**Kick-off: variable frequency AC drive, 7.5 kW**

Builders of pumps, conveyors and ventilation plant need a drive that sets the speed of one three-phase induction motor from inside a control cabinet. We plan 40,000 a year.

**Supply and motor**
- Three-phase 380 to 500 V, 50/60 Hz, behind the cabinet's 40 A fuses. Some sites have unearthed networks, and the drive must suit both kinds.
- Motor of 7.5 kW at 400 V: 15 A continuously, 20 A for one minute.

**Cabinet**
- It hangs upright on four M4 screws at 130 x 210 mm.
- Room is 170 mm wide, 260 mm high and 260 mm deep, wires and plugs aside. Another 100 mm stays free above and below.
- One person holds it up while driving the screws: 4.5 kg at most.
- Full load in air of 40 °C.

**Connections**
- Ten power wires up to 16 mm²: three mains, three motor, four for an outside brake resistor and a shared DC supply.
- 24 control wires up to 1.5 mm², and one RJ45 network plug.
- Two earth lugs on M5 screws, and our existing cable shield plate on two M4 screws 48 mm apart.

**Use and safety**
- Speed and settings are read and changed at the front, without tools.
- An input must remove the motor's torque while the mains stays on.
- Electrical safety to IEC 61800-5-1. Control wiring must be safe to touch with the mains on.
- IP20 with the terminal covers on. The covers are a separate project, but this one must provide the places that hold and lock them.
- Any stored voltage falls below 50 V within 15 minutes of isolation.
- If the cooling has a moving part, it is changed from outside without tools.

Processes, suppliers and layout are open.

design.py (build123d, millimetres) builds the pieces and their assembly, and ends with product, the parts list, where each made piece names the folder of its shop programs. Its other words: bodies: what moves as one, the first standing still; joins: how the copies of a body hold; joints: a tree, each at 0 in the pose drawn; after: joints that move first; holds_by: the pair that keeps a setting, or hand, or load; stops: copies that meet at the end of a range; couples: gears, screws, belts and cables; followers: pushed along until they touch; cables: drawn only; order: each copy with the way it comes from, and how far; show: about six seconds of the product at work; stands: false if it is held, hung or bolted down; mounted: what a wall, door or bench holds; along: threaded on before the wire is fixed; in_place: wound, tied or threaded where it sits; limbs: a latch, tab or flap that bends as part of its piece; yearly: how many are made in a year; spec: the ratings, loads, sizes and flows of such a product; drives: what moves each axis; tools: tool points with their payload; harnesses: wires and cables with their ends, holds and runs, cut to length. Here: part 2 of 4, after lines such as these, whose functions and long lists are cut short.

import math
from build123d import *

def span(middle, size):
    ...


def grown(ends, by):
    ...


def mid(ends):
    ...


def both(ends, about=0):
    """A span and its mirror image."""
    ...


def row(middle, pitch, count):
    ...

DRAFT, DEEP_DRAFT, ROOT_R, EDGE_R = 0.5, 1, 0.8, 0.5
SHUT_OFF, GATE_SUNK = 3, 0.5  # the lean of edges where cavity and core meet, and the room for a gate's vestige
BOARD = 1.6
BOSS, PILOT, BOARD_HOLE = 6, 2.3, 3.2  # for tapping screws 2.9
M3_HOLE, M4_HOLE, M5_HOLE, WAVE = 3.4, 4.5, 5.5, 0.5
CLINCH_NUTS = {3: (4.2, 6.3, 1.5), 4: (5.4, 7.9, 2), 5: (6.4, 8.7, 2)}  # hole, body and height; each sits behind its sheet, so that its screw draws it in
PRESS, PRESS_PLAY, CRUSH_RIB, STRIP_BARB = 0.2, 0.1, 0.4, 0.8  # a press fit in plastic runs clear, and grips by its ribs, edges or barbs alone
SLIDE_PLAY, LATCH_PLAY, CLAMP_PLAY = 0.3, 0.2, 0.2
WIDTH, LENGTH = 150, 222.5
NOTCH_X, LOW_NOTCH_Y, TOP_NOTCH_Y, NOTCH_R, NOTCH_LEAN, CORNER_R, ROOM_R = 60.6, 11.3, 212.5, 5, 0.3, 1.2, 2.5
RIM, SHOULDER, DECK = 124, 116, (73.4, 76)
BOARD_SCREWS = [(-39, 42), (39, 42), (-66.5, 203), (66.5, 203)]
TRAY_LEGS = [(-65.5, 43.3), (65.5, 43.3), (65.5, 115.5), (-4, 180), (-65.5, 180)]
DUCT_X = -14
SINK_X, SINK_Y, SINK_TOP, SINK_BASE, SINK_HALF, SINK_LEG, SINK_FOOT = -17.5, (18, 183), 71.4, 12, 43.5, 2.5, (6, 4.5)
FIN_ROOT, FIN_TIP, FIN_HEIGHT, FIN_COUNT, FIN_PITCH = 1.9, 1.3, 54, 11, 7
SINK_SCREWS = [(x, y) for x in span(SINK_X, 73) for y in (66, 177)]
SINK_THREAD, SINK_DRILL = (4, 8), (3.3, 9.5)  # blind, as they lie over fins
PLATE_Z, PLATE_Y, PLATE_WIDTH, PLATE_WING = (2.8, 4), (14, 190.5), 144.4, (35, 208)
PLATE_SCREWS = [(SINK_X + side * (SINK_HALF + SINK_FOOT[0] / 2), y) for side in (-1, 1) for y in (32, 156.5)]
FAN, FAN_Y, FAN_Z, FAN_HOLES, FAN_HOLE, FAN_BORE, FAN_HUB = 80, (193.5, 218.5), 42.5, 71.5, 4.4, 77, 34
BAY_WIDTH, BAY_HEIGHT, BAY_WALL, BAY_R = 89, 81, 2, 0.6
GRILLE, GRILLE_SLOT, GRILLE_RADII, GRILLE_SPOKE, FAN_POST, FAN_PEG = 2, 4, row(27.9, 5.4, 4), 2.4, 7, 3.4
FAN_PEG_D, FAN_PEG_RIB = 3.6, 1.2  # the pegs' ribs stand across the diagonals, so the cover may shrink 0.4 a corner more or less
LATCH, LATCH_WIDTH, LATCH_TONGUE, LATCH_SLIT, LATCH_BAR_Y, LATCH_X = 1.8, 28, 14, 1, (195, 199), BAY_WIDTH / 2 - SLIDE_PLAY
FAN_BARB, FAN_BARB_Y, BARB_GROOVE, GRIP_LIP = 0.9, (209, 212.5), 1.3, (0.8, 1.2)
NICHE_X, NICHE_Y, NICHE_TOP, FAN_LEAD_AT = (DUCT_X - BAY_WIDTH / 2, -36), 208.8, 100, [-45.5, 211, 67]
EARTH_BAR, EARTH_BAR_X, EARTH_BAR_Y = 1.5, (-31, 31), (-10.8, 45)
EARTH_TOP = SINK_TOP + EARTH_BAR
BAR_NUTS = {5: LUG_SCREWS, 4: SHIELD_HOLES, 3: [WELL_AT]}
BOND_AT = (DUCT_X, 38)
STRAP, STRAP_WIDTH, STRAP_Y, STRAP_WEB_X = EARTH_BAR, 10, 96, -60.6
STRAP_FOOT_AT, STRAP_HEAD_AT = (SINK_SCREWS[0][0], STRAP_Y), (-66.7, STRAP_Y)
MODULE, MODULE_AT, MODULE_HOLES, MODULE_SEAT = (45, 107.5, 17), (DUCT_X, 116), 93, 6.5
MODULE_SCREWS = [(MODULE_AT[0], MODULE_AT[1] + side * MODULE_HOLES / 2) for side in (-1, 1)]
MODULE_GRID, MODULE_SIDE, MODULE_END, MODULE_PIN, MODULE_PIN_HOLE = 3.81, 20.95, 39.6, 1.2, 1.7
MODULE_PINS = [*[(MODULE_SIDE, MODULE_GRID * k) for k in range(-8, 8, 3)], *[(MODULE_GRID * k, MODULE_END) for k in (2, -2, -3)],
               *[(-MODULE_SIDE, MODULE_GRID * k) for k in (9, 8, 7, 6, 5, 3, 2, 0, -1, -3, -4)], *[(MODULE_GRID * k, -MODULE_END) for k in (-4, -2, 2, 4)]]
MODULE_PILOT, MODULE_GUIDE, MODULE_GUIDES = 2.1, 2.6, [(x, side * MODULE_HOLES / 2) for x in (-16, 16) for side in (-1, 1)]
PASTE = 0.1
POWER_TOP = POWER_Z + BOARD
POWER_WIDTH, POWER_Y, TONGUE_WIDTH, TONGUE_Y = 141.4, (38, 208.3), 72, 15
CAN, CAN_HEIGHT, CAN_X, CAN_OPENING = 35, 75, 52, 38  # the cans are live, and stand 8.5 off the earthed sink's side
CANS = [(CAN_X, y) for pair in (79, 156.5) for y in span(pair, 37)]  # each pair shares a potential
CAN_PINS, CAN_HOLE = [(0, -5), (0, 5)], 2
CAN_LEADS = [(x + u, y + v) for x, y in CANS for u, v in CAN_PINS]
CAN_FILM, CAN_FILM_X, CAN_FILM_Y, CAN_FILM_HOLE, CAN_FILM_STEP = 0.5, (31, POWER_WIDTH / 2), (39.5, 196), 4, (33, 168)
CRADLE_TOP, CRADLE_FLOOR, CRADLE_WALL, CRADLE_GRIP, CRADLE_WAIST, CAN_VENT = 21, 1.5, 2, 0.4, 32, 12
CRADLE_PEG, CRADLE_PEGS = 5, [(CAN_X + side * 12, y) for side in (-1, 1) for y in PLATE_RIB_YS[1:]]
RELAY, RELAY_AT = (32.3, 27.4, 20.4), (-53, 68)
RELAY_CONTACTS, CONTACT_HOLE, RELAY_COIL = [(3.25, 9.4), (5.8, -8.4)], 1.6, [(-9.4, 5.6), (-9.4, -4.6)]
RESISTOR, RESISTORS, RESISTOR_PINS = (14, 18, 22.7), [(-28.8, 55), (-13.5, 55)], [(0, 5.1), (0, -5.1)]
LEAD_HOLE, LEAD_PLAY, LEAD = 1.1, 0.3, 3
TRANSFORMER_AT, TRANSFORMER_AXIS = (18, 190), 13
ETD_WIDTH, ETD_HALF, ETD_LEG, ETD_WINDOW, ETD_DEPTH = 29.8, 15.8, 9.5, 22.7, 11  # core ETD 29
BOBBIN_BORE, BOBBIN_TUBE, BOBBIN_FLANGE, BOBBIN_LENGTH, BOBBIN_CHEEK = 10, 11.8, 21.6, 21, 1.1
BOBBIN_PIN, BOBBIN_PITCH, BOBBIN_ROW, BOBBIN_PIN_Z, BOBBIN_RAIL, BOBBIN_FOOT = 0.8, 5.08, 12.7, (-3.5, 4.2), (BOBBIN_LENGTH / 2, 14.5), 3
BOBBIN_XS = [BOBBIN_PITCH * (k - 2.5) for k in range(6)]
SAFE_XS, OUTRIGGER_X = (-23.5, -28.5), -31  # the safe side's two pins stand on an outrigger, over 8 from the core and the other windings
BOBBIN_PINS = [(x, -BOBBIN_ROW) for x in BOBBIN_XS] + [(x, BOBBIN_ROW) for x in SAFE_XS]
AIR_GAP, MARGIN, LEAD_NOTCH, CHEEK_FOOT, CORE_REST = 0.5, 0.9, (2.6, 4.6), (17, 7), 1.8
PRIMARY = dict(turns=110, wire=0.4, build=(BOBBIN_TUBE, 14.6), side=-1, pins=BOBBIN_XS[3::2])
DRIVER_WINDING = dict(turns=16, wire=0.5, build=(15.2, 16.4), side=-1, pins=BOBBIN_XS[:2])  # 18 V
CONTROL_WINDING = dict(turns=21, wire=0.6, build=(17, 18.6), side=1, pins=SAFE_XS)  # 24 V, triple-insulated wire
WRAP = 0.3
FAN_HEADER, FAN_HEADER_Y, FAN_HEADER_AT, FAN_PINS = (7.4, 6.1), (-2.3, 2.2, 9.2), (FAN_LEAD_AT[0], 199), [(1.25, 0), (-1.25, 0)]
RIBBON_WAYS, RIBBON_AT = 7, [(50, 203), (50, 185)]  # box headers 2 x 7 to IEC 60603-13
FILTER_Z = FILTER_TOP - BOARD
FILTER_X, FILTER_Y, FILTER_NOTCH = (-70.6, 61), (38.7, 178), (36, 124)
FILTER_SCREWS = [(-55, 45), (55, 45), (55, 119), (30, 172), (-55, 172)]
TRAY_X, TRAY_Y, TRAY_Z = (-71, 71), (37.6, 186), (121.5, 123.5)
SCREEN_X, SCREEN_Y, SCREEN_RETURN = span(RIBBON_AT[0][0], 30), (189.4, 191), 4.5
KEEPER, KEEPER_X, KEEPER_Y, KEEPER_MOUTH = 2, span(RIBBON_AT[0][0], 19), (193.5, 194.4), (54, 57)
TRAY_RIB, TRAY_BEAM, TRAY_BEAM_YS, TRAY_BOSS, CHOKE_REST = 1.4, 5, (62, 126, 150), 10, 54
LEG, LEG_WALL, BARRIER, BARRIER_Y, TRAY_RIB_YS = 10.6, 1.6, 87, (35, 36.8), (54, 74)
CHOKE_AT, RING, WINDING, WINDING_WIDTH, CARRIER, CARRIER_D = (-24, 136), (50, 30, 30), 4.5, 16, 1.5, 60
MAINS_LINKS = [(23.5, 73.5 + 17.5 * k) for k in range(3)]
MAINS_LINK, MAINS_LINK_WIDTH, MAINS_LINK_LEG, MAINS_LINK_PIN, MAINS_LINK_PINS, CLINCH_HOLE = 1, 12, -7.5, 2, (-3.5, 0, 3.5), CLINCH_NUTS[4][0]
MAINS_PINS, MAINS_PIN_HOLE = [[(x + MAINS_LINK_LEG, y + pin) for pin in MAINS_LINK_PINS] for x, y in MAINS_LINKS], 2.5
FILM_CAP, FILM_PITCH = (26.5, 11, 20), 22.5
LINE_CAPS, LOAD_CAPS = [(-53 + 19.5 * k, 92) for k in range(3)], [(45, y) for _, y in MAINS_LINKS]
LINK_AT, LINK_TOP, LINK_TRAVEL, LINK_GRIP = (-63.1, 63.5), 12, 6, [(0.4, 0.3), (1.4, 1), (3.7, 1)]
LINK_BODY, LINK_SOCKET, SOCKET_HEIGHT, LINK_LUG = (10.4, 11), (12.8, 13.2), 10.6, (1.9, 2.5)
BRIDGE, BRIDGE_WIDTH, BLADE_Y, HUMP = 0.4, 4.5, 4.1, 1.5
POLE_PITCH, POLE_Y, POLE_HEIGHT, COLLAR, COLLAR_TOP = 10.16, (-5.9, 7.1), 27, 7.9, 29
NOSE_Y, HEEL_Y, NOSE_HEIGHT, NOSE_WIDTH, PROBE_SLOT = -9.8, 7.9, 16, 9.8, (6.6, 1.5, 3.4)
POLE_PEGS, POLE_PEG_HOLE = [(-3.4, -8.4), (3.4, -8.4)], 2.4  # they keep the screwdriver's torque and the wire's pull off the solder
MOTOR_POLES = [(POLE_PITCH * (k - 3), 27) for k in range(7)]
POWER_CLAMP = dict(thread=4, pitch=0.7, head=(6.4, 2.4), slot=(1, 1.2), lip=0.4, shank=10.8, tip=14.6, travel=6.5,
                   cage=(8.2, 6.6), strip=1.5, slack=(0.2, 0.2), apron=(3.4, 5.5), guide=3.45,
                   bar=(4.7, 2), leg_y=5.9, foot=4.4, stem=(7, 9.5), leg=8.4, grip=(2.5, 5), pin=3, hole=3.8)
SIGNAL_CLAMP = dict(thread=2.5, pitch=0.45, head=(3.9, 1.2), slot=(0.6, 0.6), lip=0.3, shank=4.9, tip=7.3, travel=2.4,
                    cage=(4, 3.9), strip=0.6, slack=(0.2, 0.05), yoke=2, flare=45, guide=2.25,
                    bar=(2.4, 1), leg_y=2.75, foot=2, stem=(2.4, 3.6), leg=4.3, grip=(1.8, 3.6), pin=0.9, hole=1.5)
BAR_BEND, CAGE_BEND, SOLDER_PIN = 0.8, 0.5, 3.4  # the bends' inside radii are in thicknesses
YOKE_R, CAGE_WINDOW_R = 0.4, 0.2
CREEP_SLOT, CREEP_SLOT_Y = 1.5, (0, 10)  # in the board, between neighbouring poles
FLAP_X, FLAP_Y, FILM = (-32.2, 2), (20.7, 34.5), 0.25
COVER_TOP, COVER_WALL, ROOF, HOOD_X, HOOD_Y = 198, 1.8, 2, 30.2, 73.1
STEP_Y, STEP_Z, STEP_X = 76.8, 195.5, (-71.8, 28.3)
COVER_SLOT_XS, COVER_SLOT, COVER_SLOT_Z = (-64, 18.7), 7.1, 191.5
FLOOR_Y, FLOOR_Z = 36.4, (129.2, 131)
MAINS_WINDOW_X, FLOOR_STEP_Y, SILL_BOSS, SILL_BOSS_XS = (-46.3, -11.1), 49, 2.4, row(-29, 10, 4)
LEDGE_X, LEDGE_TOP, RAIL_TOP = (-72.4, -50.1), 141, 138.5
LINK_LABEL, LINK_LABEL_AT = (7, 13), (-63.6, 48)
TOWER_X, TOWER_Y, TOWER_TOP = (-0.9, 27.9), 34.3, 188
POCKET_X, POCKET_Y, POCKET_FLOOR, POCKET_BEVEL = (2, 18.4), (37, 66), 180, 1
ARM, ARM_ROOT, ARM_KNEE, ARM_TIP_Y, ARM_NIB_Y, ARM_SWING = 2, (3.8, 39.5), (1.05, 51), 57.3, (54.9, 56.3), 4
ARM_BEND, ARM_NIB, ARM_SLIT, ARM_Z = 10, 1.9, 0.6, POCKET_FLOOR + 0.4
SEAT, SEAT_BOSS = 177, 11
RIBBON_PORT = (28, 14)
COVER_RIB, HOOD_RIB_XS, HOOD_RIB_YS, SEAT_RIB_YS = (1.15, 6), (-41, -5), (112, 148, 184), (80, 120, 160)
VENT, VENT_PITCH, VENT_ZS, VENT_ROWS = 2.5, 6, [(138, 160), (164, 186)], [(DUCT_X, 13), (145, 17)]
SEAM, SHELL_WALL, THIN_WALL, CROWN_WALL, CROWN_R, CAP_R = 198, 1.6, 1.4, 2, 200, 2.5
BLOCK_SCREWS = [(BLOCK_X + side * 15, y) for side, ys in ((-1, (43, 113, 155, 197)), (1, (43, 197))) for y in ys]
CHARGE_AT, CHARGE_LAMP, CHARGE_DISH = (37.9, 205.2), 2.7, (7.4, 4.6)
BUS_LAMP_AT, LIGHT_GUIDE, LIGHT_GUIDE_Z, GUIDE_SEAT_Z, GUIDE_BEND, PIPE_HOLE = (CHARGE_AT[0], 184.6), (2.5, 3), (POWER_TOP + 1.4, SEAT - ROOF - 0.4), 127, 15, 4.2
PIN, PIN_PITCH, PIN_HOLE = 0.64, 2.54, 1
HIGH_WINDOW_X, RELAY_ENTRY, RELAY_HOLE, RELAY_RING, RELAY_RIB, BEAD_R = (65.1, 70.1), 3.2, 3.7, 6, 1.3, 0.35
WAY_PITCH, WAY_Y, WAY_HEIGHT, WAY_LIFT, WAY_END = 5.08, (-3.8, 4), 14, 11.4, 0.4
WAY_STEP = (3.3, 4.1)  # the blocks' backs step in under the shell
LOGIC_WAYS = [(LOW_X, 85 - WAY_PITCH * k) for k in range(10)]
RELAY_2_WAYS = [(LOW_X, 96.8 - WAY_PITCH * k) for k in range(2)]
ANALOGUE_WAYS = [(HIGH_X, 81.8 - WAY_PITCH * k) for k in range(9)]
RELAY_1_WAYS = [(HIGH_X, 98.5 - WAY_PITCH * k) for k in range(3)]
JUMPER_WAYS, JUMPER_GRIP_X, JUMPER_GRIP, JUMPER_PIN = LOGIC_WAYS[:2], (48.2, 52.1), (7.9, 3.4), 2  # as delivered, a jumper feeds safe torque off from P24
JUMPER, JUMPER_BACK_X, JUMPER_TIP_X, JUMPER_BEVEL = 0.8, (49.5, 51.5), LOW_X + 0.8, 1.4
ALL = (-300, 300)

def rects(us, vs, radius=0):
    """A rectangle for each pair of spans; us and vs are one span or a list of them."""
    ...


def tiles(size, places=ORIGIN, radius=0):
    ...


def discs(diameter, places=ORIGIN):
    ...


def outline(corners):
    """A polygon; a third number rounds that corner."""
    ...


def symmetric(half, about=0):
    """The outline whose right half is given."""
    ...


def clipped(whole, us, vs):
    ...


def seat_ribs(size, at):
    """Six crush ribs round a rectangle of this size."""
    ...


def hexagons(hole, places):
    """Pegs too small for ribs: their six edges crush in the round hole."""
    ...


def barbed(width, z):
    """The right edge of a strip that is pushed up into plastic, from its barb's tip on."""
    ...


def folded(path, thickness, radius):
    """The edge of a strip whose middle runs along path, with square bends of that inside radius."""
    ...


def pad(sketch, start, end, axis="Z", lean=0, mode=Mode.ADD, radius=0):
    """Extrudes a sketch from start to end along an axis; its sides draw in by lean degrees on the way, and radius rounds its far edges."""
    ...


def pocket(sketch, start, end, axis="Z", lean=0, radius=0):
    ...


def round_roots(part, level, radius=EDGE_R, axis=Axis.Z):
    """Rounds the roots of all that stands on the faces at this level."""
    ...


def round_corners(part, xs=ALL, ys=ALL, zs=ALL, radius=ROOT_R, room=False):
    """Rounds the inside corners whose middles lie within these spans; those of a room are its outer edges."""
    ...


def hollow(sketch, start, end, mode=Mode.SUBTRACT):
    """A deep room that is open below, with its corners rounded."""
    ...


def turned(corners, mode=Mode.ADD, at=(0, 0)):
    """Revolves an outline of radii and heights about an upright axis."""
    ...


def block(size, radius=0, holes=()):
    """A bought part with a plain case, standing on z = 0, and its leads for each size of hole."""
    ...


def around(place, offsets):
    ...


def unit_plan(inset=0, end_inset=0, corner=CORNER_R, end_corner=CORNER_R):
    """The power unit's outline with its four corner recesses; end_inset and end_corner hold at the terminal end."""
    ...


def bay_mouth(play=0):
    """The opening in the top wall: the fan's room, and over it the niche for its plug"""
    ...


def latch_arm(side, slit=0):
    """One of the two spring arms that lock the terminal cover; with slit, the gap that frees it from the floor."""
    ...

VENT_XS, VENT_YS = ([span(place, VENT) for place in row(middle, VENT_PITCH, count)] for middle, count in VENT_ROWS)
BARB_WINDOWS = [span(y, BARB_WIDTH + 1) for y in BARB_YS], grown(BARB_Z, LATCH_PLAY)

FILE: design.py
def cover_rooms(mode=Mode.SUBTRACT):
    """The hollows under floor, hood, ledge, latch tower and seat"""
    wall, inner, back = COVER_WALL, unit_plan(COVER_WALL, corner=ROOM_R), STEP_Y + 8
    low, high = ALL
    for region, top in ((clipped(inner, ALL, (FLOOR_Y + wall, high)), FLOOR_Z[0]),
                        (clipped(inner, (STEP_X[0] + wall, TOWER_X[1] - wall), (HOOD_Y + wall, back)), STEP_Z - wall),
                        (clipped(inner, (low, LEDGE_X[1] - wall), (FLOOR_Y + wall, high)), RAIL_TOP - wall),
                        (rects(grown(LEDGE_X, -wall), (FLOOR_Y + wall, back)), LEDGE_TOP - wall),
                        (rects(grown(TOWER_X, -wall), (TOWER_Y + wall, back)), POCKET_FLOOR - wall),
                        (rects(grown(TOWER_X, -wall), (POCKET_Y[1] + 0.5, back)), TOWER_TOP - wall),
                        (rects((POCKET_X[1] + 0.5, TOWER_X[1] - wall), (TOWER_Y + wall, back)), TOWER_TOP - wall),
                        (clipped(inner, (low, HOOD_X - wall), (STEP_Y + wall, high)), COVER_TOP - ROOF),
                        (clipped(inner, (TOWER_X[0] + wall, high), (TOWER_Y + wall, high)), SEAT - ROOF)):
        hollow(region, SHOULDER, top, mode)


def cover_arches(mode=Mode.SUBTRACT):
    """The openings over the base's rim and behind the mains terminals; their edges lean for the mould's shut-offs"""
    pad(rects(span(0, WIDTH - 2 * THIN_WALL), (0, FLOOR_Y + 2 * COVER_WALL)), SHOULDER, RIM + 0.2, lean=SHUT_OFF, mode=mode)
    pad(rects((LEDGE_X[1] + 0.5, TOWER_X[0] - 0.5), (HOOD_Y - 1.6, STEP_Y)), FLOOR_Z[0] - 1, LEDGE_TOP, lean=SHUT_OFF, mode=mode)


def make_power_cover():
    wall, outer = COVER_WALL, unit_plan()
    low, high = ALL
    arm_z, mouth = POCKET_FLOOR - wall, POCKET_X[1] - mid(POCKET_X)
    with BuildPart() as part:
        # Skirt and floor, hood, ledge, latch tower and the control block's seat
        for region, top, radius in ((clipped(outer, ALL, (FLOOR_Y, high)), FLOOR_Z[1], 0),
                                    (clipped(outer, (low, HOOD_X), (HOOD_Y, high)), COVER_TOP, EDGE_R),
                                    (clipped(outer, (low, LEDGE_X[1]), (FLOOR_Y, STEP_Y)), LEDGE_TOP, EDGE_R),
                                    (rects(TOWER_X, (TOWER_Y, STEP_Y)), TOWER_TOP, EDGE_R),
                                    (clipped(outer, (TOWER_X[0], high), (TOWER_Y, high)), SEAT, 0)):
            pad(region, SHOULDER, top, lean=DRAFT, radius=radius)
        round_corners(part)
        cover_rooms()
        cover_arches()

        # Ribs under hood and seat
        (rib, depth), inside = COVER_RIB, WIDTH / 2 - wall
        for ribs, roof in ((rects([span(x, rib) for x in HOOD_RIB_XS], (STEP_Y + wall, LENGTH - wall)), COVER_TOP - ROOF),
                           (rects((-inside, HOOD_X - wall), [span(y, rib) for y in HOOD_RIB_YS]), COVER_TOP - ROOF),
                           (rects((HOOD_X - wall, inside), [span(y, rib) for y in SEAT_RIB_YS]), SEAT - ROOF)):
            pad(ribs, roof, roof - depth, lean=DRAFT)

        # Rebates and slots that take the terminal cover
        pocket(rects((low, HOOD_X), (HOOD_Y, STEP_Y)), STEP_Z, COVER_TOP)
        pocket(rects((low, STEP_X[0]), (0, STEP_Y)), COVER_TOP, RAIL_TOP, lean=DRAFT)
        pocket(rects((STEP_X[1], HOOD_X + 1), (0, STEP_Y)), COVER_TOP, SEAT, lean=DRAFT)
        pocket(rects([span(x, COVER_SLOT) for x in COVER_SLOT_XS], (HOOD_Y, STEP_Y)), STEP_Z, COVER_SLOT_Z, lean=DRAFT)

        # Windows for the mains terminals and the earthing link
        pocket(rects(MAINS_WINDOW_X, (FILTER_Y[0], STEP_Y)), FLOOR_Z[0] - 1, FLOOR_Z[1])
        pad(discs(SILL_BOSS, [(x, FILTER_Y[0] - 0.6) for x in SILL_BOSS_XS]), *FLOOR_Z)
        pad(rects((MAINS_WINDOW_X[1], TOWER_X[0] + 1), (FLOOR_Y + 0.2, FLOOR_STEP_Y)), FLOOR_Z[1], FLOOR_Z[1] + 0.3)
        pocket(tiles([size + 0.5 for size in LINK_SOCKET], [LINK_AT]), LEDGE_TOP, LEDGE_TOP - wall)
        pocket(tiles([size + 0.6 for size in LINK_LABEL], [LINK_LABEL_AT]), LEDGE_TOP, LEDGE_TOP - 0.5)

        # Latch pocket with its two spring arms
        pocket(rects(POCKET_X, POCKET_Y), TOWER_TOP, POCKET_FLOOR, lean=DRAFT)
        pocket(symmetric([(mouth + POCKET_BEVEL, TOWER_TOP), (mouth - POCKET_BEVEL, TOWER_TOP - 2 * POCKET_BEVEL)], mid(POCKET_X)), *POCKET_Y, "Y")
        pocket(rects(span(mid(POCKET_X), 2 * ARM_ROOT[0]), (TOWER_Y, ARM_ROOT[1])), POCKET_FLOOR, TOWER_TOP, lean=-DRAFT)
        for side in (-1, 1):
            pocket(latch_arm(side, ARM_SLIT), arm_z, POCKET_FLOOR)
            pad(latch_arm(side), ARM_Z, TOWER_TOP, lean=DRAFT)
        pad(rects(both((POCKET_X[0] - 0.5, POCKET_X[0] + ARM_NIB), mid(POCKET_X)), ARM_NIB_Y), POCKET_FLOOR, TOWER_TOP - 0.7, lean=DRAFT)

        # Seat bosses, openings for ribbon and light pipe, barb windows and vents
        pad(discs(BOSS, BLOCK_SCREWS), SEAT - SEAT_BOSS, SEAT - 1, lean=-DRAFT)
        pocket(discs(PILOT, BLOCK_SCREWS), SEAT, SEAT - SEAT_BOSS, lean=DRAFT)
        pocket(tiles(RIBBON_PORT, RIBBON_AT[1:], 2), SEAT, SEAT - ROOF)
        pocket(discs(PIPE_HOLE, [CHARGE_AT]), SEAT, SEAT - ROOF)
        for side in (-1, 1):
            pocket(rects(*BARB_WINDOWS), side * WIDTH / 2, side * (WIDTH / 2 - 2.5), "X")
        pocket(rects(VENT_YS, VENT_ZS), -WIDTH / 2, -WIDTH / 2 + 3, "X")
        pocket(rects(VENT_XS, VENT_ZS), LENGTH, LENGTH - 3, "Y")
    return part.part


def make_link_label():
    return block((*LINK_LABEL, FILM), 0.6)


def make_bus_flap():
    with BuildPart() as part:
        pad(rects(FLAP_X, FLAP_Y, 0.5), 0, FILM)
    return part.part


# ---------------------------------------------------------------- cooling and earthing


def sink_section(stock=0):
    """The extrusion: a base, tapered fins and two legs with feet; stock is what the face mill takes off the module's seat."""
    root, sole, toe = SINK_TOP - SINK_BASE, PLATE_Z[1], SINK_HALF + SINK_FOOT[0]
    fin = [(-FIN_ROOT / 2, root, 1), (-FIN_TIP / 2, root - FIN_HEIGHT, 0.5), (FIN_TIP / 2, root - FIN_HEIGHT, 0.5), (FIN_ROOT / 2, root, 1)]
    half = [(middle + x, *rest) for middle in row(0, FIN_PITCH, FIN_COUNT) for x, *rest in fin if middle + x > 0]
    half += [(SINK_HALF - SINK_LEG, root, 2), (SINK_HALF - SINK_LEG, sole, 0.6), (toe, sole, 0.6), (toe, sole + SINK_FOOT[1], 0.6),
             (SINK_HALF, sole + SINK_FOOT[1], 1), (SINK_HALF, SINK_TOP + stock, stock) if stock else (SINK_HALF, SINK_TOP)]
    return symmetric(half, SINK_X)


def make_heat_sink():
    root, sole = SINK_TOP - SINK_BASE, PLATE_Z[1]
    with BuildPart() as part:
        pad(sink_section(), *SINK_Y, "Y")
        pocket(discs(5, MODULE_SCREWS), SINK_TOP, root - 2)  # through, between two fins
        for diameter, depth in (SINK_THREAD, SINK_DRILL):
            pocket(discs(diameter, [*SINK_SCREWS, BOND_AT, STRAP_FOOT_AT]), SINK_TOP, SINK_TOP - depth)
        pocket(discs(3, PLATE_SCREWS), sole, sole + SINK_FOOT[1])
    return part.part


def plate_corners():
    """Its wing reaches on beside the fan, under the last capacitor."""
    (left, right), (low, top), (x, y) = span(0, PLATE_WIDTH), PLATE_Y, PLATE_WING
    return [(*corner, 3) for corner in ((left, low), (right, low), (right, y), (x, y), (x, top), (left, top))]


def make_back_plate():
    with BuildPart() as part:
        pad(outline(plate_corners()), *PLATE_Z)
        pocket(discs(M3_HOLE, PLATE_SCREWS), *PLATE_Z)
        pocket(discs(CRADLE_PEG, CRADLE_PEGS), *PLATE_Z)
    return part.part


def make_capacitor_cradle():
    """It grips the far end of each can and insulates it from the back plate; a channel keeps the cans' vents free."""
    sole, bore = PLATE_Z[1], (CAN - CRADLE_GRIP) / 2
    floor = sole + CRADLE_FLOOR
    with BuildSketch() as plan:
        add(discs(CAN + 2 * CRADLE_WALL, CANS))
        add(rects(span(CAN_X, CRADLE_WAIST), (CANS[0][1], CANS[-1][1])))
    with BuildPart() as part:
        pad(plan.sketch, sole, CRADLE_TOP, lean=DRAFT)
        for can in CANS:
            turned([(0, floor), (bore - 0.15, floor, 1), (bore, CRADLE_TOP - 2), (bore + 1.2, CRADLE_TOP), (0, CRADLE_TOP)], Mode.SUBTRACT, can)
        pocket(rects(span(CAN_X, CAN_VENT), ALL), floor, CRADLE_TOP, lean=-DEEP_DRAFT)
        pad(discs(CRADLE_PEG + CRADLE_GRIP, CRADLE_PEGS), sole, PLATE_Z[0] - 1, radius=ROOT_R)
    return part.part


def make_earth_bar():
    with BuildPart() as part:
        pad(rects(EARTH_BAR_X, EARTH_BAR_Y, 2), SINK_TOP, EARTH_TOP)
        for holes in (*(discs(CLINCH_NUTS[thread][0], places) for thread, places in BAR_NUTS.items()), discs(M4_HOLE, [BOND_AT])):
            pocket(holes, SINK_TOP, EARTH_TOP)
    return part.part


def strap_strip():
    foot, head = SINK_TOP + STRAP / 2, FILTER_Z - STRAP / 2
    return [(STRAP_FOOT_AT[0] + 5.5, foot), (STRAP_WEB_X, foot), (STRAP_WEB_X, head), (STRAP_HEAD_AT[0] - 4.5, head)], STRAP, 0.8 * STRAP


def make_earth_strap():
    with BuildPart() as part:
        pad(folded(*strap_strip()), *span(STRAP_Y, STRAP_WIDTH), "Y")
        pocket(discs(M4_HOLE, [STRAP_FOOT_AT]), SINK_TOP, SINK_TOP + STRAP)
        pocket(discs(CLINCH_NUTS[3][0], [STRAP_HEAD_AT]), FILTER_Z, FILTER_Z - STRAP)
    return part.part


FAN_DEPTH = FAN_Y[1] - FAN_Y[0]
FAN_COVER_EDGE = FAN_Z - BAY_HEIGHT / 2 + LATCH_PLAY + GATE_SUNK  # the back edge bears the gate, and stands off the base
FAN_CORNERS = [(u, v) for u in span(0, FAN_HOLES) for v in span(0, FAN_HOLES)]


def make_fan_frame():
    with BuildPart() as part:
        pad(discs(FAN - 0.4), 0, FAN_DEPTH)
        pad(tiles((FAN, FAN), radius=4), 0, 4)
        pad(tiles((FAN, FAN), radius=4), FAN_DEPTH - 4, FAN_DEPTH)
        pocket(discs(FAN_BORE), 0, FAN_DEPTH)
        pocket(discs(FAN_HOLE, FAN_CORNERS), 0, FAN_DEPTH)
        for spider in (discs(FAN_HUB), tiles((FAN - 1, 4)), tiles((4, FAN - 1))):
            pad(spider, FAN_DEPTH - 2.5, FAN_DEPTH)
        pad(discs(FAN_HUB - 7), 5, FAN_DEPTH)
        pocket(discs(3.05), 5, FAN_DEPTH - 2)
        pocket(discs(5.4), FAN_DEPTH - 4.1, FAN_DEPTH - 2)
    return part.part


def make_fan_rotor():
    blades, blade_z = 7, 11.5
    with BuildPart() as blade:
        for radius, chord, angle in ((FAN_HUB / 2 - 3, 19, 55), (FAN_BORE / 2, 29, 33)):
            with BuildSketch(Plane.YZ.offset(radius)):
                with Locations((0, blade_z)):
                    Rectangle(chord, 1.2, rotation=angle)
        loft()
        pad(discs(FAN_BORE - 2), 0, FAN_DEPTH, mode=Mode.INTERSECT)
    with BuildPart() as part:
        pad(discs(FAN_HUB), 1, FAN_DEPTH - 3.5)
        with PolarLocations(0, blades):
            add(blade.part)
        pocket(discs(FAN_HUB - 6), 4.9, FAN_DEPTH)
        pad(discs(3), 4, FAN_DEPTH - 3)
        pad(discs(5), FAN_DEPTH - 4, FAN_DEPTH - 3)
    return part.part


def latch_notches():
    """The latches' tongues swing in them, as far as the fan's frame."""
    return rects(both((DUCT_X + FAN / 2 + 0.2, DUCT_X + BAY_WIDTH), DUCT_X), span(FAN_Z, LATCH_TONGUE + 2 * LATCH_SLIT))


def latch_back():
    """A latch's face toward the fan, with its draft; x counts outward from its other face."""
    return [(-LATCH, LENGTH), (-LATCH, LENGTH - GRILLE), (0.25 - LATCH, LATCH_BAR_Y[0])]


def make_fan_cover():
    inside, (ramp, catch), lip = LENGTH - GRILLE, FAN_BARB_Y, LENGTH - GRIP_LIP[1]
    blade = [*latch_back(), (-0.5, LATCH_BAR_Y[0]), (0, mid(LATCH_BAR_Y)), (0, LENGTH)]
    barb = [(-1, ramp), (0, ramp), (FAN_BARB, catch - 0.8), (FAN_BARB, catch), (0, catch), (0, lip), (GRIP_LIP[0], lip), (GRIP_LIP[0], LENGTH), (-1, LENGTH)]
    centre, reach = (DUCT_X, FAN_Z), (FAN_HOLE + PRESS) / 2
    posts = around(centre, FAN_CORNERS)
    with BuildSketch() as slots:
        with Locations(centre):
            for radius in reversed(GRILLE_RADII):
                Circle(radius + GRILLE_SLOT / 2)
                Circle(radius - GRILLE_SLOT / 2, mode=Mode.SUBTRACT)
            for angle in (45, -45):
                Rectangle(FAN, GRILLE_SPOKE, rotation=angle, mode=Mode.SUBTRACT)
    with BuildSketch() as ribs, Locations(centre), PolarLocations(math.hypot(*FAN_CORNERS[0]), 4, 45):
        add(outline([(FAN_PEG_RIB, 0), (0, reach), (-FAN_PEG_RIB, 0), (0, -reach)]))
    with BuildPart() as part:
        pad(clipped(bay_mouth(LATCH_PLAY), ALL, (FAN_COVER_EDGE, NICHE_TOP)), inside, LENGTH, "Y")
        pad(discs(FAN - 0.6, [centre]), inside, FAN_Y[1], "Y", 2)  # a collar on the fan's frame keeps the air from turning back
        pocket(discs(FAN_BORE, [centre]), inside, FAN_Y[1], "Y", -2)
        pad(discs(FAN_POST, posts), inside, FAN_Y[1], "Y", 2)
        pad(discs(FAN_PEG_D, posts), FAN_Y[1], FAN_Y[1] - FAN_PEG, "Y", radius=EDGE_R)
        pad(ribs.sketch, FAN_Y[1], FAN_Y[1] - FAN_PEG + 2 * EDGE_R, "Y")
        pocket(discs(FAN_HOLE - 2, posts), LENGTH, FAN_Y[1] + EDGE_R, "Y", 1, EDGE_R)
        pocket(slots.sketch, inside, LENGTH, "Y")
        round_roots(part, inside, 0.4, Axis.Y)
        pocket(latch_notches(), inside - 1, LENGTH, "Y")
        for side in (-1, 1):
            for corners, width in ((blade, LATCH_WIDTH), (barb, LATCH_TONGUE)):
                pad(outline([(DUCT_X + side * (LATCH_X + x), y) for x, y in corners]), *span(FAN_Z, width))
            slits = rects((LATCH_BAR_Y[1], LENGTH + 1), both((FAN_Z + LATCH_TONGUE / 2, FAN_Z + LATCH_TONGUE / 2 + LATCH_SLIT), FAN_Z), 0.4)
            pocket(slits, DUCT_X + side * (LATCH_X - LATCH), DUCT_X + side * BAY_WIDTH, "X")
    return part.part


# ---------------------------------------------------------------- screw terminals; the wire comes from -y


def clamp_screw(clamp):
    """Its tip stands on z = 0."""
    radius, (head, height), (slot, depth) = clamp["thread"] / 2, clamp["head"], clamp["slot"]
    neck, point = clamp["shank"], clamp["pitch"] / 2
    with BuildPart() as part:
        turned([(0, 0), (radius - point, 0), (radius, point), (radius, neck), (head / 2, neck, 0.2), (head / 2, neck + height, 0.2), (0, neck + height)])
        pocket(tiles((head + 1, slot)), neck + height - depth, neck + height)
    return part.part


def cage_floor(clamp):
    """The face on which the wire lies in the open cage; the bar's top face is z = 0."""
    return -clamp["bar"][1] - clamp["slack"][0] - clamp["travel"]

def cage_roof(clamp):
    """A solid yoke, or two leaves of strip."""
    under = clamp["slack"][1]
    return (under, under + clamp.get("yoke", (2 + CAGE_BEND / 2) * clamp["strip"]))


def cage_window(clamp):
    return span(0, clamp["cage"][0] - 2 * clamp["strip"]), (cage_floor(clamp), cage_roof(clamp)[0])


def cage_strip(clamp):
    thickness, (under, top) = clamp["strip"], cage_roof(clamp)
    radius, side, floor = CAGE_BEND * thickness, (clamp["cage"][0] - thickness) / 2, cage_floor(clamp) - thickness / 2
    lower, upper = under + thickness / 2, top - thickness / 2
    return [(side - thickness / 2 - radius / 6, lower), (-side, lower), (-side, floor), (side, floor), (side, upper), (-clamp["cage"][0] / 2, upper)], thickness, radius


def apron_front(clamp):
    return -clamp["cage"][1] / 2 - (1.1 + CAGE_BEND) * clamp["strip"]


def apron_strip(clamp):
    thickness, floor = clamp["strip"], cage_floor(clamp)
    y = apron_front(clamp) + thickness / 2
    return [(0, floor - thickness / 2), (y, floor - thickness / 2), (y, floor - clamp["apron"][1])], thickness, CAGE_BEND * thickness


def clamp_cage(clamp):
    """A steel strip folded round bar and wire. Its ends lap in the roof and are tapped together; an apron shuts the entry under the risen cage."""
    under, top = cage_roof(clamp)
    with BuildPart() as part:
        pad(folded(*cage_strip(clamp)), *span(0, clamp["cage"][1]), "Y")
        pad(folded(*apron_strip(clamp)), *span(0, clamp["apron"][0]), "X")
        pocket(discs(clamp["thread"]), under - clamp["pitch"], top)
    return part.part


def bar_strip(clamp, lift=0):
    thickness, leg = clamp["bar"][1], clamp["leg_y"]
    level = clamp["tip"] + lift - thickness / 2
    return [(-clamp["cage"][1] / 2, level), (leg, level), (leg, 0)], thickness, BAR_BEND * thickness


def bar_edge(clamp):
    """The right edge of the bar's leg, from the board up: foot, barbed shoulder and stem."""
    (stem, rise), (low, top), foot = clamp["stem"], clamp["grip"], clamp["foot"] / 2
    return list(dict.fromkeys([(foot, 0), (foot, low), *barbed(clamp["leg"], low), (clamp["leg"] / 2, top), (stem / 2, top), (stem / 2, rise)]))


def clamp_bar(clamp, lift=0):
    """The current bar: a tongue through the cage, a leg whose barbed shoulders bite into the housing, and a solder pin."""
    width, thickness = clamp["bar"]
    leg = span(clamp["leg_y"], thickness)
    with BuildPart() as part:
        pad(folded(*bar_strip(clamp, lift)), *span(0, width), "X")
        pocket(rects(ALL, ALL), 0, clamp["grip"][0])
        pad(symmetric(bar_edge(clamp)), *leg, "Y")
        pad(rects(span(0, clamp["pin"]), leg), 0, -SOLDER_PIN)
    return part.part


def head_bore(clamp, lift=0):
    under = clamp["tip"] + lift + clamp["shank"]
    return (under - 0.2, under + clamp["head"][1] + 0.1)


def cage_pockets(clamp, xs, lift=0, mode=Mode.SUBTRACT):
    """The room of a clamp at each x, open to the board: the guides of cage and apron, the bar's channel, the grooves that hold its leg, and the screw head's bore."""
    (width, length), (bar, thickness), (stem, rise), (roof, lip) = clamp["cage"], clamp["bar"], clamp["stem"], head_bore(clamp, lift)
    front, leg, tip = -(length + CLAMP_PLAY) / 2, span(clamp["leg_y"], thickness), clamp["tip"] + lift
    apron = [(clamp["apron"][0], (apron_front(clamp) - CLAMP_PLAY / 2, 0), tip + cage_floor(clamp))] if "apron" in clamp else []
    for across, ys, top in ((width, (front, clamp["guide"]), roof), *apron, (bar, (front, mid(leg)), roof), (bar, (0, leg[1]), tip + 0.1), (stem, leg, rise)):
        pad(rects([span(x, across + CLAMP_PLAY) for x in xs], ys), top, 0, lean=-DRAFT, mode=mode)
    pad(rects([span(x, clamp["leg"] + PRESS_PLAY) for x in xs], leg), 0, clamp["grip"][1], mode=mode)
    pad(discs(clamp["head"][0] + CLAMP_PLAY, [(x, 0) for x in xs]), roof, lip, lean=DRAFT, mode=mode)


def wire_entries(clamp, xs, lift=0, front=NOSE_Y, mode=Mode.SUBTRACT):
    """A funnel to each cage's mouth; its roof flares where the wires come slanting down."""
    (width, length), tip = clamp["cage"], clamp["tip"] + lift
    mouths = rects([span(x, width - 2 * clamp["strip"]) for x in xs], (tip + cage_floor(clamp), tip - clamp["bar"][1] / 2), 0.2)
    pad(mouths, -length / 2, front, "Y", -5, mode)
    if "flare" in clamp:
        roof, rise = tip - clamp["bar"][1] / 2, (-length / 2 - front) * math.tan(math.radians(clamp["flare"]))
        for x in xs:
            pad(outline([(-length / 2, roof - 1), (-length / 2, roof), (front, roof + rise), (front, roof - 1)]), *span(x, width - 2 * clamp["strip"]), "X", mode=mode)


def clamp_rooms(clamp, xs, top, lift=0):
    cage_pockets(clamp, xs, lift)
    wire_entries(clamp, xs, lift)
    pocket(discs(clamp["head"][0] - 2 * clamp["lip"], [(x, 0) for x in xs]), head_bore(clamp, lift)[1], top, lean=-8)


def make_power_pole():
    with BuildPart() as part:
        pad(rects(span(0, POLE_PITCH - 0.06), POLE_Y), 0, POLE_HEIGHT, lean=DRAFT)
        chamfer(part.edges().group_by(Axis.Z)[-1].sort_by(Axis.Y)[-1], 1.2)
        pad(rects(span(0, NOSE_WIDTH), (NOSE_Y, HEEL_Y)), 0, NOSE_HEIGHT, lean=DRAFT)
        pad(discs(COLLAR), POLE_HEIGHT, COLLAR_TOP, lean=2, radius=0.25)
        round_roots(part, POLE_HEIGHT, 0.3)
        clamp_rooms(POWER_CLAMP, [0], COLLAR_TOP)
        pocket(rects(span(0, PROBE_SLOT[0]), (POLE_Y[0] - PROBE_SLOT[1], POLE_Y[0])), NOSE_HEIGHT, NOSE_HEIGHT - PROBE_SLOT[2])
        pocket(rects(span(0, 4), (NOSE_Y + 1.5, POLE_Y[0] + 1.5), ROOT_R), 0, 4, lean=DRAFT, radius=0.5)  # coring
        pad(hexagons(POLE_PEG_HOLE, POLE_PEGS), 0, 0.1 - BOARD)
    return part.part


def signal_block(ways, lift=0):
    top = WAY_HEIGHT + lift
    with BuildPart() as part:
        pad(rects(span(0, ways * WAY_PITCH + 2 * WAY_END), WAY_Y), 0, top, lean=DRAFT)
        pocket(rects(ALL, (WAY_STEP[0], ALL[1])), top, top - WAY_STEP[1], lean=DRAFT)
        chamfer(part.edges().group_by(Axis.Z)[-1].sort_by(Axis.Y)[-1], 0.5)
        clamp_rooms(SIGNAL_CLAMP, row(0, WAY_PITCH, ways), top, lift)
    return part.part


def make_logic_block():
    return signal_block(len(LOGIC_WAYS))


def make_relay_block():
    return signal_block(len(RELAY_2_WAYS))


def make_analogue_block():
    top = WAY_HEIGHT + WAY_LIFT
    with BuildPart() as part:
        add(signal_block(len(ANALOGUE_WAYS), WAY_LIFT))
        # Three blocks of three ways, moulded as one with their seams
        pocket(rects([span(x, 0.3) for x in span(0, 3 * WAY_PITCH)], ALL), top, top - 0.4)
    return part.part


def make_changeover_block():
    return signal_block(len(RELAY_1_WAYS), WAY_LIFT)


def make_power_screw():
    return clamp_screw(POWER_CLAMP)


def make_power_cage():
    return clamp_cage(POWER_CLAMP)


def make_power_bar():
    return clamp_bar(POWER_CLAMP)


def make_signal_screw():
    return clamp_screw(SIGNAL_CLAMP)


def make_signal_cage():
    """A seamless frame of hardened steel. Its upper yoke is tapped; the lower one lifts the wire, and shuts the entry under it"""
    (width, length), (xs, zs) = SIGNAL_CLAMP["cage"], cage_window(SIGNAL_CLAMP)
    with BuildPart() as part:
        pad(rects(span(0, width), grown(zs, SIGNAL_CLAMP["yoke"]), YOKE_R), *span(0, length), "Y")
        pocket(rects(xs, zs, CAGE_WINDOW_R), *span(0, length), "Y")
        pocket(discs(SIGNAL_CLAMP["thread"]), 0, cage_roof(SIGNAL_CLAMP)[1])
    return part.part


def make_short_bar():
    return clamp_bar(SIGNAL_CLAMP)


def make_tall_bar():
    return clamp_bar(SIGNAL_CLAMP, WAY_LIFT)


def make_jumper_comb():
    """Its top face, which the cages press on their bars, is z = 0."""
    with BuildPart() as part:
        pad(rects(JUMPER_BACK_X, span(0, WAY_PITCH + JUMPER_PIN - 1)), 0, -JUMPER)
        pad(rects((mid(JUMPER_BACK_X), JUMPER_TIP_X), [span(y, JUMPER_PIN) for y in span(0, WAY_PITCH)], EDGE_R), 0, -JUMPER)
    return part.part


def make_jumper_grip():
    (left, right), (width, height), under = JUMPER_GRIP_X, JUMPER_GRIP, -2 * JUMPER
    with BuildPart() as part:
        pad(outline([(left, under + JUMPER_BEVEL), (left + JUMPER_BEVEL, under), (right, under), (right, under + height), (left, under + height, BEAD_R)]),
            *span(0, width), "Y")
        add(make_jumper_comb(), mode=Mode.SUBTRACT)
    return part.part


def pole_pins(poles):
    return around((0, POWER_CLAMP["leg_y"]), poles)


def pole_holes(poles):
    slots = rects([span(x + POLE_PITCH / 2, CREEP_SLOT) for x, _ in poles[:-1]], tuple(poles[0][1] + y for y in CREEP_SLOT_Y), 0.7)
    return discs(POWER_CLAMP["hole"], pole_pins(poles)), discs(POLE_PEG_HOLE, [peg for pole in poles for peg in around(pole, POLE_PEGS)]), slots


# ---------------------------------------------------------------- power stage


RIBBON_PINS = [(x, y) for x in row(0, PIN_PITCH, RIBBON_WAYS) for y in span(0, PIN_PITCH)]


def strap_gap():
    return rects((-WIDTH, STRAP_FOOT_AT[0] + 7), span(STRAP_Y, STRAP_WIDTH + 4), 2)


def make_power_board():
    half = [(TONGUE_WIDTH / 2, TONGUE_Y, 1), (TONGUE_WIDTH / 2, POWER_Y[0], 1), (POWER_WIDTH / 2, POWER_Y[0], 1), (POWER_WIDTH / 2, POWER_Y[1], 1)]
    with BuildPart() as part:
        pad(symmetric(half), 0, BOARD)
        for holes in (strap_gap(), discs(BOARD_HOLE, BOARD_SCREWS + TRAY_LEGS), discs(11, MODULE_SCREWS), *pole_holes(MOTOR_POLES),
                      discs(MAINS_PIN_HOLE, sum(MAINS_PINS, [])), discs(BOBBIN_PIN + 0.2, around(TRANSFORMER_AT, BOBBIN_PINS)),
                      discs(MODULE_PIN_HOLE, around(MODULE_AT, MODULE_PINS)), discs(MODULE_GUIDE, around(MODULE_AT, MODULE_GUIDES)),
                      discs(CAN_HOLE, CAN_LEADS), discs(CONTACT_HOLE, around(RELAY_AT, RELAY_CONTACTS)),
                      discs(LEAD_HOLE, around(RELAY_AT, RELAY_COIL) + [pin for at in RESISTORS for pin in around(at, RESISTOR_PINS)]),
                      discs(PIN_HOLE, around(FAN_HEADER_AT, FAN_PINS) + around(RIBBON_AT[0], RIBBON_PINS))):
            pocket(holes, 0, BOARD)
    return part.part


def make_power_module():
    ends = [(0, y) for y in span(0, MODULE_HOLES)]
    with BuildPart() as part:
        pad(tiles(MODULE, radius=3), 0, MODULE[2])
        pocket(tiles((14, 27), [(0, y) for y in span(0, MODULE[1])], 5), MODULE_SEAT, MODULE[2])
        pocket(tiles((MODULE[0] - 7, MODULE[1] - 33)), MODULE[2] - 2, MODULE[2])
        pocket(discs(M5_HOLE, ends), 0, MODULE_SEAT)
        pocket(discs(MODULE_PILOT, MODULE_GUIDES), MODULE[2] - 6, MODULE[2])
        pad(discs(MODULE_PIN, MODULE_PINS), MODULE[2], MODULE[2] + SOLDER_PIN)
    return part.part


def make_thermal_pad():
    with BuildPart() as part:
        pad(tiles([size - 1 for size in MODULE], radius=2.5), 0, PASTE)
        pocket(discs(M5_HOLE, [(0, y) for y in span(0, MODULE_HOLES)]), 0, PASTE)
    return part.part


def make_bus_capacitor():
    radius = CAN / 2
    with BuildPart() as part:
        turned([(0, 0), (radius, 0, 1), (radius, -3), (radius - 0.8, -4.2), (radius, -5.4), (radius, -CAN_HEIGHT, 1.5), (0, -CAN_HEIGHT)])
        pad(tiles((1.5, 0.8), CAN_PINS), 0, 4)
        for score in ((CAN / 2, 0.6), (0.6, CAN / 2)):  # the vent
            pocket(tiles(score), -CAN_HEIGHT, 0.3 - CAN_HEIGHT)
    return part.part


def film_corners():
    """It is notched round the base's bosses, and steps back from the transformer's pin."""
    (left, right), (low, top), (step_x, step_y), room = CAN_FILM_X, CAN_FILM_Y, CAN_FILM_STEP, BOSS / 2 + 1
    (screw_x, screw_y), (leg_x, first), (_, second) = BOARD_SCREWS[1], *TRAY_LEGS[1:3]
    corners = [(left, screw_y + room), (screw_x + room, screw_y + room, 3.5), (screw_x + room, low), (leg_x - room, low), (leg_x - room, first + room, 3.5),
               (right, first + room), (right, second - room), (leg_x - room, second - room, 3.5), (leg_x - room, second + room, 3.5), (right, second + room),
               (right, top), (step_x, top), (step_x, step_y), (left, step_y - 2)]
    return [(*corner, 1)[:3] for corner in corners]


def make_capacitor_film():
    """It lies between the live cans and the motor phases' copper."""
    with BuildPart() as part:
        pad(outline(film_corners()), 0, CAN_FILM)
        pocket(discs(CAN_FILM_HOLE, CAN_LEADS), 0, CAN_FILM)
    return part.part


def make_precharge_relay():
    return block(RELAY, 1, [(CONTACT_HOLE, RELAY_CONTACTS), (LEAD_HOLE, RELAY_COIL)])


def make_precharge_resistor():
    return block(RESISTOR, 0.5, [(LEAD_HOLE, RESISTOR_PINS)])


def make_fan_header():
    """Its mouth looks toward +y."""
    (width, height), (heel, back, mouth), wall = FAN_HEADER, FAN_HEADER_Y, 0.8
    with BuildPart() as part:
        pad(rects(span(0, width), (back, mouth)), 0, height)
        pad(rects(both((width / 2 - 1.2, width / 2)), (heel, back)), 0, height / 2)
        pocket(rects(span(0, width - 2 * wall), (wall, height - wall)), back + 2, mouth, "Y")
        for x, _ in FAN_PINS:
            pad(folded([(0, -LEAD), (0, height / 2), (mouth - wall, height / 2)], PIN, PIN), *span(x, PIN), "X")
    return part.part


def make_transformer_core():
    """Half of the pair; the faces that meet lie on z = 0."""
    with BuildPart() as part:
        pad(tiles((ETD_WIDTH, ETD_LEG), radius=0.5), 0, ETD_HALF)
        pocket(discs(ETD_WINDOW), 0, ETD_DEPTH)
        pad(discs(ETD_LEG - 0.02), AIR_GAP / 2, ETD_DEPTH)  # the centre leg is ground back for the air gap
    return part.part


def make_bobbin():
    centre, end = [(0, TRANSFORMER_AXIS)], BOBBIN_LENGTH / 2
    root = end - BOBBIN_CHEEK + 0.1
    tube = [(BOBBIN_TUBE / 2, root, ROOT_R), (BOBBIN_TUBE / 2 + 1, root), (0, end)]
    core_rests = rects([span(x, CORE_REST) for x in row(0, BOBBIN_PITCH, 5) if x], (1, TRANSFORMER_AXIS - ETD_LEG / 2))
    with BuildPart() as part:
        pad(discs(BOBBIN_FLANGE, centre), -end, end, "Y")
        pad(rects(span(0, CHEEK_FOOT[0]), (0, CHEEK_FOOT[1])), -end, end, "Y")
        for height in (0, 2 * TRANSFORMER_AXIS):
            pocket(rects(ALL, span(0, BOBBIN_LENGTH - 2 * BOBBIN_CHEEK)), TRANSFORMER_AXIS, height, lean=-DRAFT)
        revolve(Pos(0, 0, TRANSFORMER_AXIS) * outline([*tube, *((r, -y, *rest) for r, y, *rest in reversed(tube))]), Axis((0, 0, TRANSFORMER_AXIS), (0, 1, 0)))
        pad(rects(span(0, ETD_WIDTH), both(BOBBIN_RAIL)), 0, BOBBIN_FOOT)
        pad(rects((OUTRIGGER_X, 0), BOBBIN_RAIL), 0, BOBBIN_FOOT)
        for side in (-1, 1):
            pad(core_rests, side * BOBBIN_RAIL[0], side * BOBBIN_RAIL[1], "Y", DRAFT)
            pocket(discs(BOBBIN_BORE, centre), 0, side * end, "Y", -DRAFT)
        pocket(rects([span(x, LEAD_NOTCH[0]) for x in BOBBIN_XS[1:-1]], (-end, 0)), 0, LEAD_NOTCH[1])  # the bus side's leads pass their cheek here
        round_roots(part, BOBBIN_FOOT, 0.3)
        pocket(discs(BOBBIN_PIN, BOBBIN_PINS), 0, BOBBIN_FOOT)
    return part.part


def make_bobbin_pin():
    with BuildPart() as part:
        pad(discs(BOBBIN_PIN), *BOBBIN_PIN_Z)
    return part.part


def coil(winding):
    """A winding on the bobbin's axis, z, with the board toward -y. Its leads run down the margin and wrap round their pins; those to the outrigger pass under the core."""
    (bore, outside), wire, way = winding["build"], winding["wire"], -winding["side"]
    end, level = BOBBIN_LENGTH / 2 - BOBBIN_CHEEK - MARGIN, mid((BOBBIN_FOOT, BOBBIN_PIN_Z[1])) - TRANSFORMER_AXIS
    with BuildPart() as part:
        pad(discs(outside), -end, end)
        pocket(discs(bore), -end, end)
        for k, x in enumerate(winding["pins"]):
            run = [(u, level + 0.5 + k) for u in (-5 - 3 * k, x + 2) if x in SAFE_XS] + [(x, level)]
            start, margin = Vector(*run[0]).normalized() * (bore + outside) / 4, way * (end + MARGIN / 2)
            with BuildLine() as lead:
                FilletPolyline((start.X, start.Y, way * (end - 1)), (start.X, start.Y, margin), *((*at, margin) for at in run), (x, level, way * BOBBIN_ROW), radius=0.4)
            sweep(Plane(lead.line @ 0, z_dir=lead.line % 0) * discs(wire), lead.line)
            pad(discs(BOBBIN_PIN + 2 * wire, [(x, way * BOBBIN_ROW)]), *span(level, 0.8), "Y")
            pocket(discs(BOBBIN_PIN + 0.04, [(x, way * BOBBIN_ROW)]), *span(level, 1), "Y")
    return part.part


def wrap(winding):
    """Polyester tape over a winding."""
    with BuildPart() as part:
        pad(discs(winding["build"][1] + 2 * WRAP), *span(0, BOBBIN_LENGTH - 2 * BOBBIN_CHEEK - 2 * MARGIN))
        pocket(discs(winding["build"][1]), *span(0, BOBBIN_LENGTH))
    return part.part


def make_transformer_winding():
    return coil(PRIMARY)


def make_driver_winding():
    return coil(DRIVER_WINDING)


def make_control_winding():
    return coil(CONTROL_WINDING)


def make_inner_wrap():
    return wrap(PRIMARY)


def make_barrier_wrap():
    return wrap(DRIVER_WINDING)


def make_outer_wrap():
    return wrap(CONTROL_WINDING)


# ---------------------------------------------------------------- mains filter


LINE_CAP_PINS = [[(x, end) for end in span(y, -FILM_PITCH)] for x, y in LINE_CAPS]
LOAD_CAP_PINS = [[(end, y) for end in span(x, FILM_PITCH)] for x, y in LOAD_CAPS]
FORK_PINS = around(LINK_AT, [(0, -BLADE_Y), (0, BLADE_Y)])


def notched(xs, ys, notch, radius):
    """A rectangle less the corner beyond notch, where the ribbon rises."""
    (left, right), (low, top), (x, y) = xs, ys, notch
    return outline([(*corner, radius) for corner in ((left, low), (right, low), (right, y), (x, y), (x, top), (left, top))])


def make_filter_tray():
    beam_z, edge = TRAY_Z[0] - TRAY_BEAM, LEG / 2
    with BuildPart() as part:
        pad(rects(TRAY_X, TRAY_Y, 2), *TRAY_Z)
        # A frame of ribs from leg to leg, three beams across it, and a ring under the choke
        pad(rects(grown(TRAY_X, TRAY_RIB - edge), grown(TRAY_Y, TRAY_RIB - edge), 2), TRAY_Z[0], beam_z, lean=DRAFT)
        pocket(rects(grown(TRAY_X, -edge), grown(TRAY_Y, -edge), 2), TRAY_Z[0], beam_z, lean=-DRAFT)
        pad(rects(grown(TRAY_X, 0.5 - edge), [span(y, TRAY_RIB) for y in TRAY_BEAM_YS]), TRAY_Z[0], beam_z, lean=DRAFT)
        pad(discs(CHOKE_REST, [CHOKE_AT]), TRAY_Z[1], FILTER_Z, lean=DRAFT)
        pocket(discs(CHOKE_REST - 2 * TRAY_RIB, [CHOKE_AT]), TRAY_Z[1], FILTER_Z, lean=-DRAFT)
        pad(discs(BOSS, FILTER_SCREWS), TRAY_Z[1], FILTER_Z, lean=DRAFT)
        pad(rects(MAINS_WINDOW_X, [span(y, TRAY_RIB) for y in TRAY_RIB_YS]), TRAY_Z[1], FILTER_Z, lean=DRAFT)
        for face in TRAY_Z:
            round_roots(part, face)
        pad(rects(span(0, BARRIER), (BARRIER_Y[0], TRAY_Y[0] + 1)), *TRAY_Z)
        pad(rects(span(0, BARRIER), BARRIER_Y), TRAY_Z[0], POWER_TOP + 1, lean=DRAFT)
        # The ribbon's screen, and its keeper: the ribbon is bowed through the mouth, and spreads under two fingers
        pad(rects(grown(SCREEN_X, 1), (TRAY_Y[1] - 2, KEEPER_Y[1] + KEEPER), 1), *TRAY_Z)
        pad(rects(SCREEN_X, SCREEN_Y), TRAY_Z[0], POWER_TOP + 1, lean=DRAFT)
        pad(rects(both((SCREEN_X[0], SCREEN_X[0] + LEG_WALL), mid(SCREEN_X)), (SCREEN_Y[0], SCREEN_Y[1] + SCREEN_RETURN)), TRAY_Z[0], POWER_TOP + 1, lean=DRAFT)
        for ys in (BARRIER_Y, (TRAY_Y[1] + 1, LENGTH)):
            round_corners(part, ys=ys)
        pocket(rects(KEEPER_X, KEEPER_Y, 0.4), *TRAY_Z)
        pocket(outline([*((x, KEEPER_Y[1]) for x in KEEPER_MOUTH), *((x, KEEPER_Y[1] + KEEPER) for x in reversed(grown(KEEPER_MOUTH, 1)))]), *TRAY_Z)
        pad(discs(LEG, TRAY_LEGS), TRAY_Z[0], POWER_TOP, lean=DEEP_DRAFT)
        pocket(discs(LEG - 2 * LEG_WALL, TRAY_LEGS), TRAY_Z[1], POWER_TOP + LEG_WALL, lean=DEEP_DRAFT, radius=0.4)
        pocket(discs(BOARD_HOLE, TRAY_LEGS), POWER_TOP, POWER_TOP + LEG_WALL)
        pad(discs(BOSS, FILTER_SCREWS), TRAY_Z[0], FILTER_Z - TRAY_BOSS, lean=DRAFT)
        pocket(discs(PILOT, FILTER_SCREWS), FILTER_Z, FILTER_Z - TRAY_BOSS + TRAY_RIB, lean=DRAFT)
        pocket(tiles((3 - 2 * MAINS_LINK_LEG, MAINS_LINK_WIDTH + 2), MAINS_LINKS, 1), *TRAY_Z)
        pocket(strap_gap(), TRAY_Z[1], beam_z, lean=-DRAFT)
        pad(tiles([size + 2 * LEG_WALL for size in LIGHT_GUIDE], [BUS_LAMP_AT], 1), TRAY_Z[0], GUIDE_SEAT_Z, lean=DRAFT)
        pocket(tiles([size + PRESS_PLAY for size in LIGHT_GUIDE], [BUS_LAMP_AT]), TRAY_Z[0], GUIDE_SEAT_Z)
        pad(seat_ribs(LIGHT_GUIDE, BUS_LAMP_AT), TRAY_Z[0], GUIDE_SEAT_Z - 1)
    return part.part


def make_light_guide():
    (low, top), half = LIGHT_GUIDE_Z, LIGHT_GUIDE[1] / 2
    knees = [(BUS_LAMP_AT[1], GUIDE_SEAT_Z + 8), (CHARGE_AT[1], top - 8)]
    mitre = half * math.tan(math.atan2(knees[1][0] - knees[0][0], knees[1][1] - knees[0][1]) / 2)
    edges = [[(BUS_LAMP_AT[1] + side * half, low), *((y + side * half, z - side * mitre, GUIDE_BEND + side * way * half) for (y, z), way in zip(knees, (-1, 1))),
              (CHARGE_AT[1] + side * half, top)][::side] for side in (-1, 1)]
    with BuildPart() as part:
        for view in (outline(sum(edges, [])), rects(span(BUS_LAMP_AT[1], LIGHT_GUIDE[1] + 2), (GUIDE_SEAT_Z, GUIDE_SEAT_Z + 1.2))):
            pad(view, *span(BUS_LAMP_AT[0], LIGHT_GUIDE[0]), "X")
    return part.part
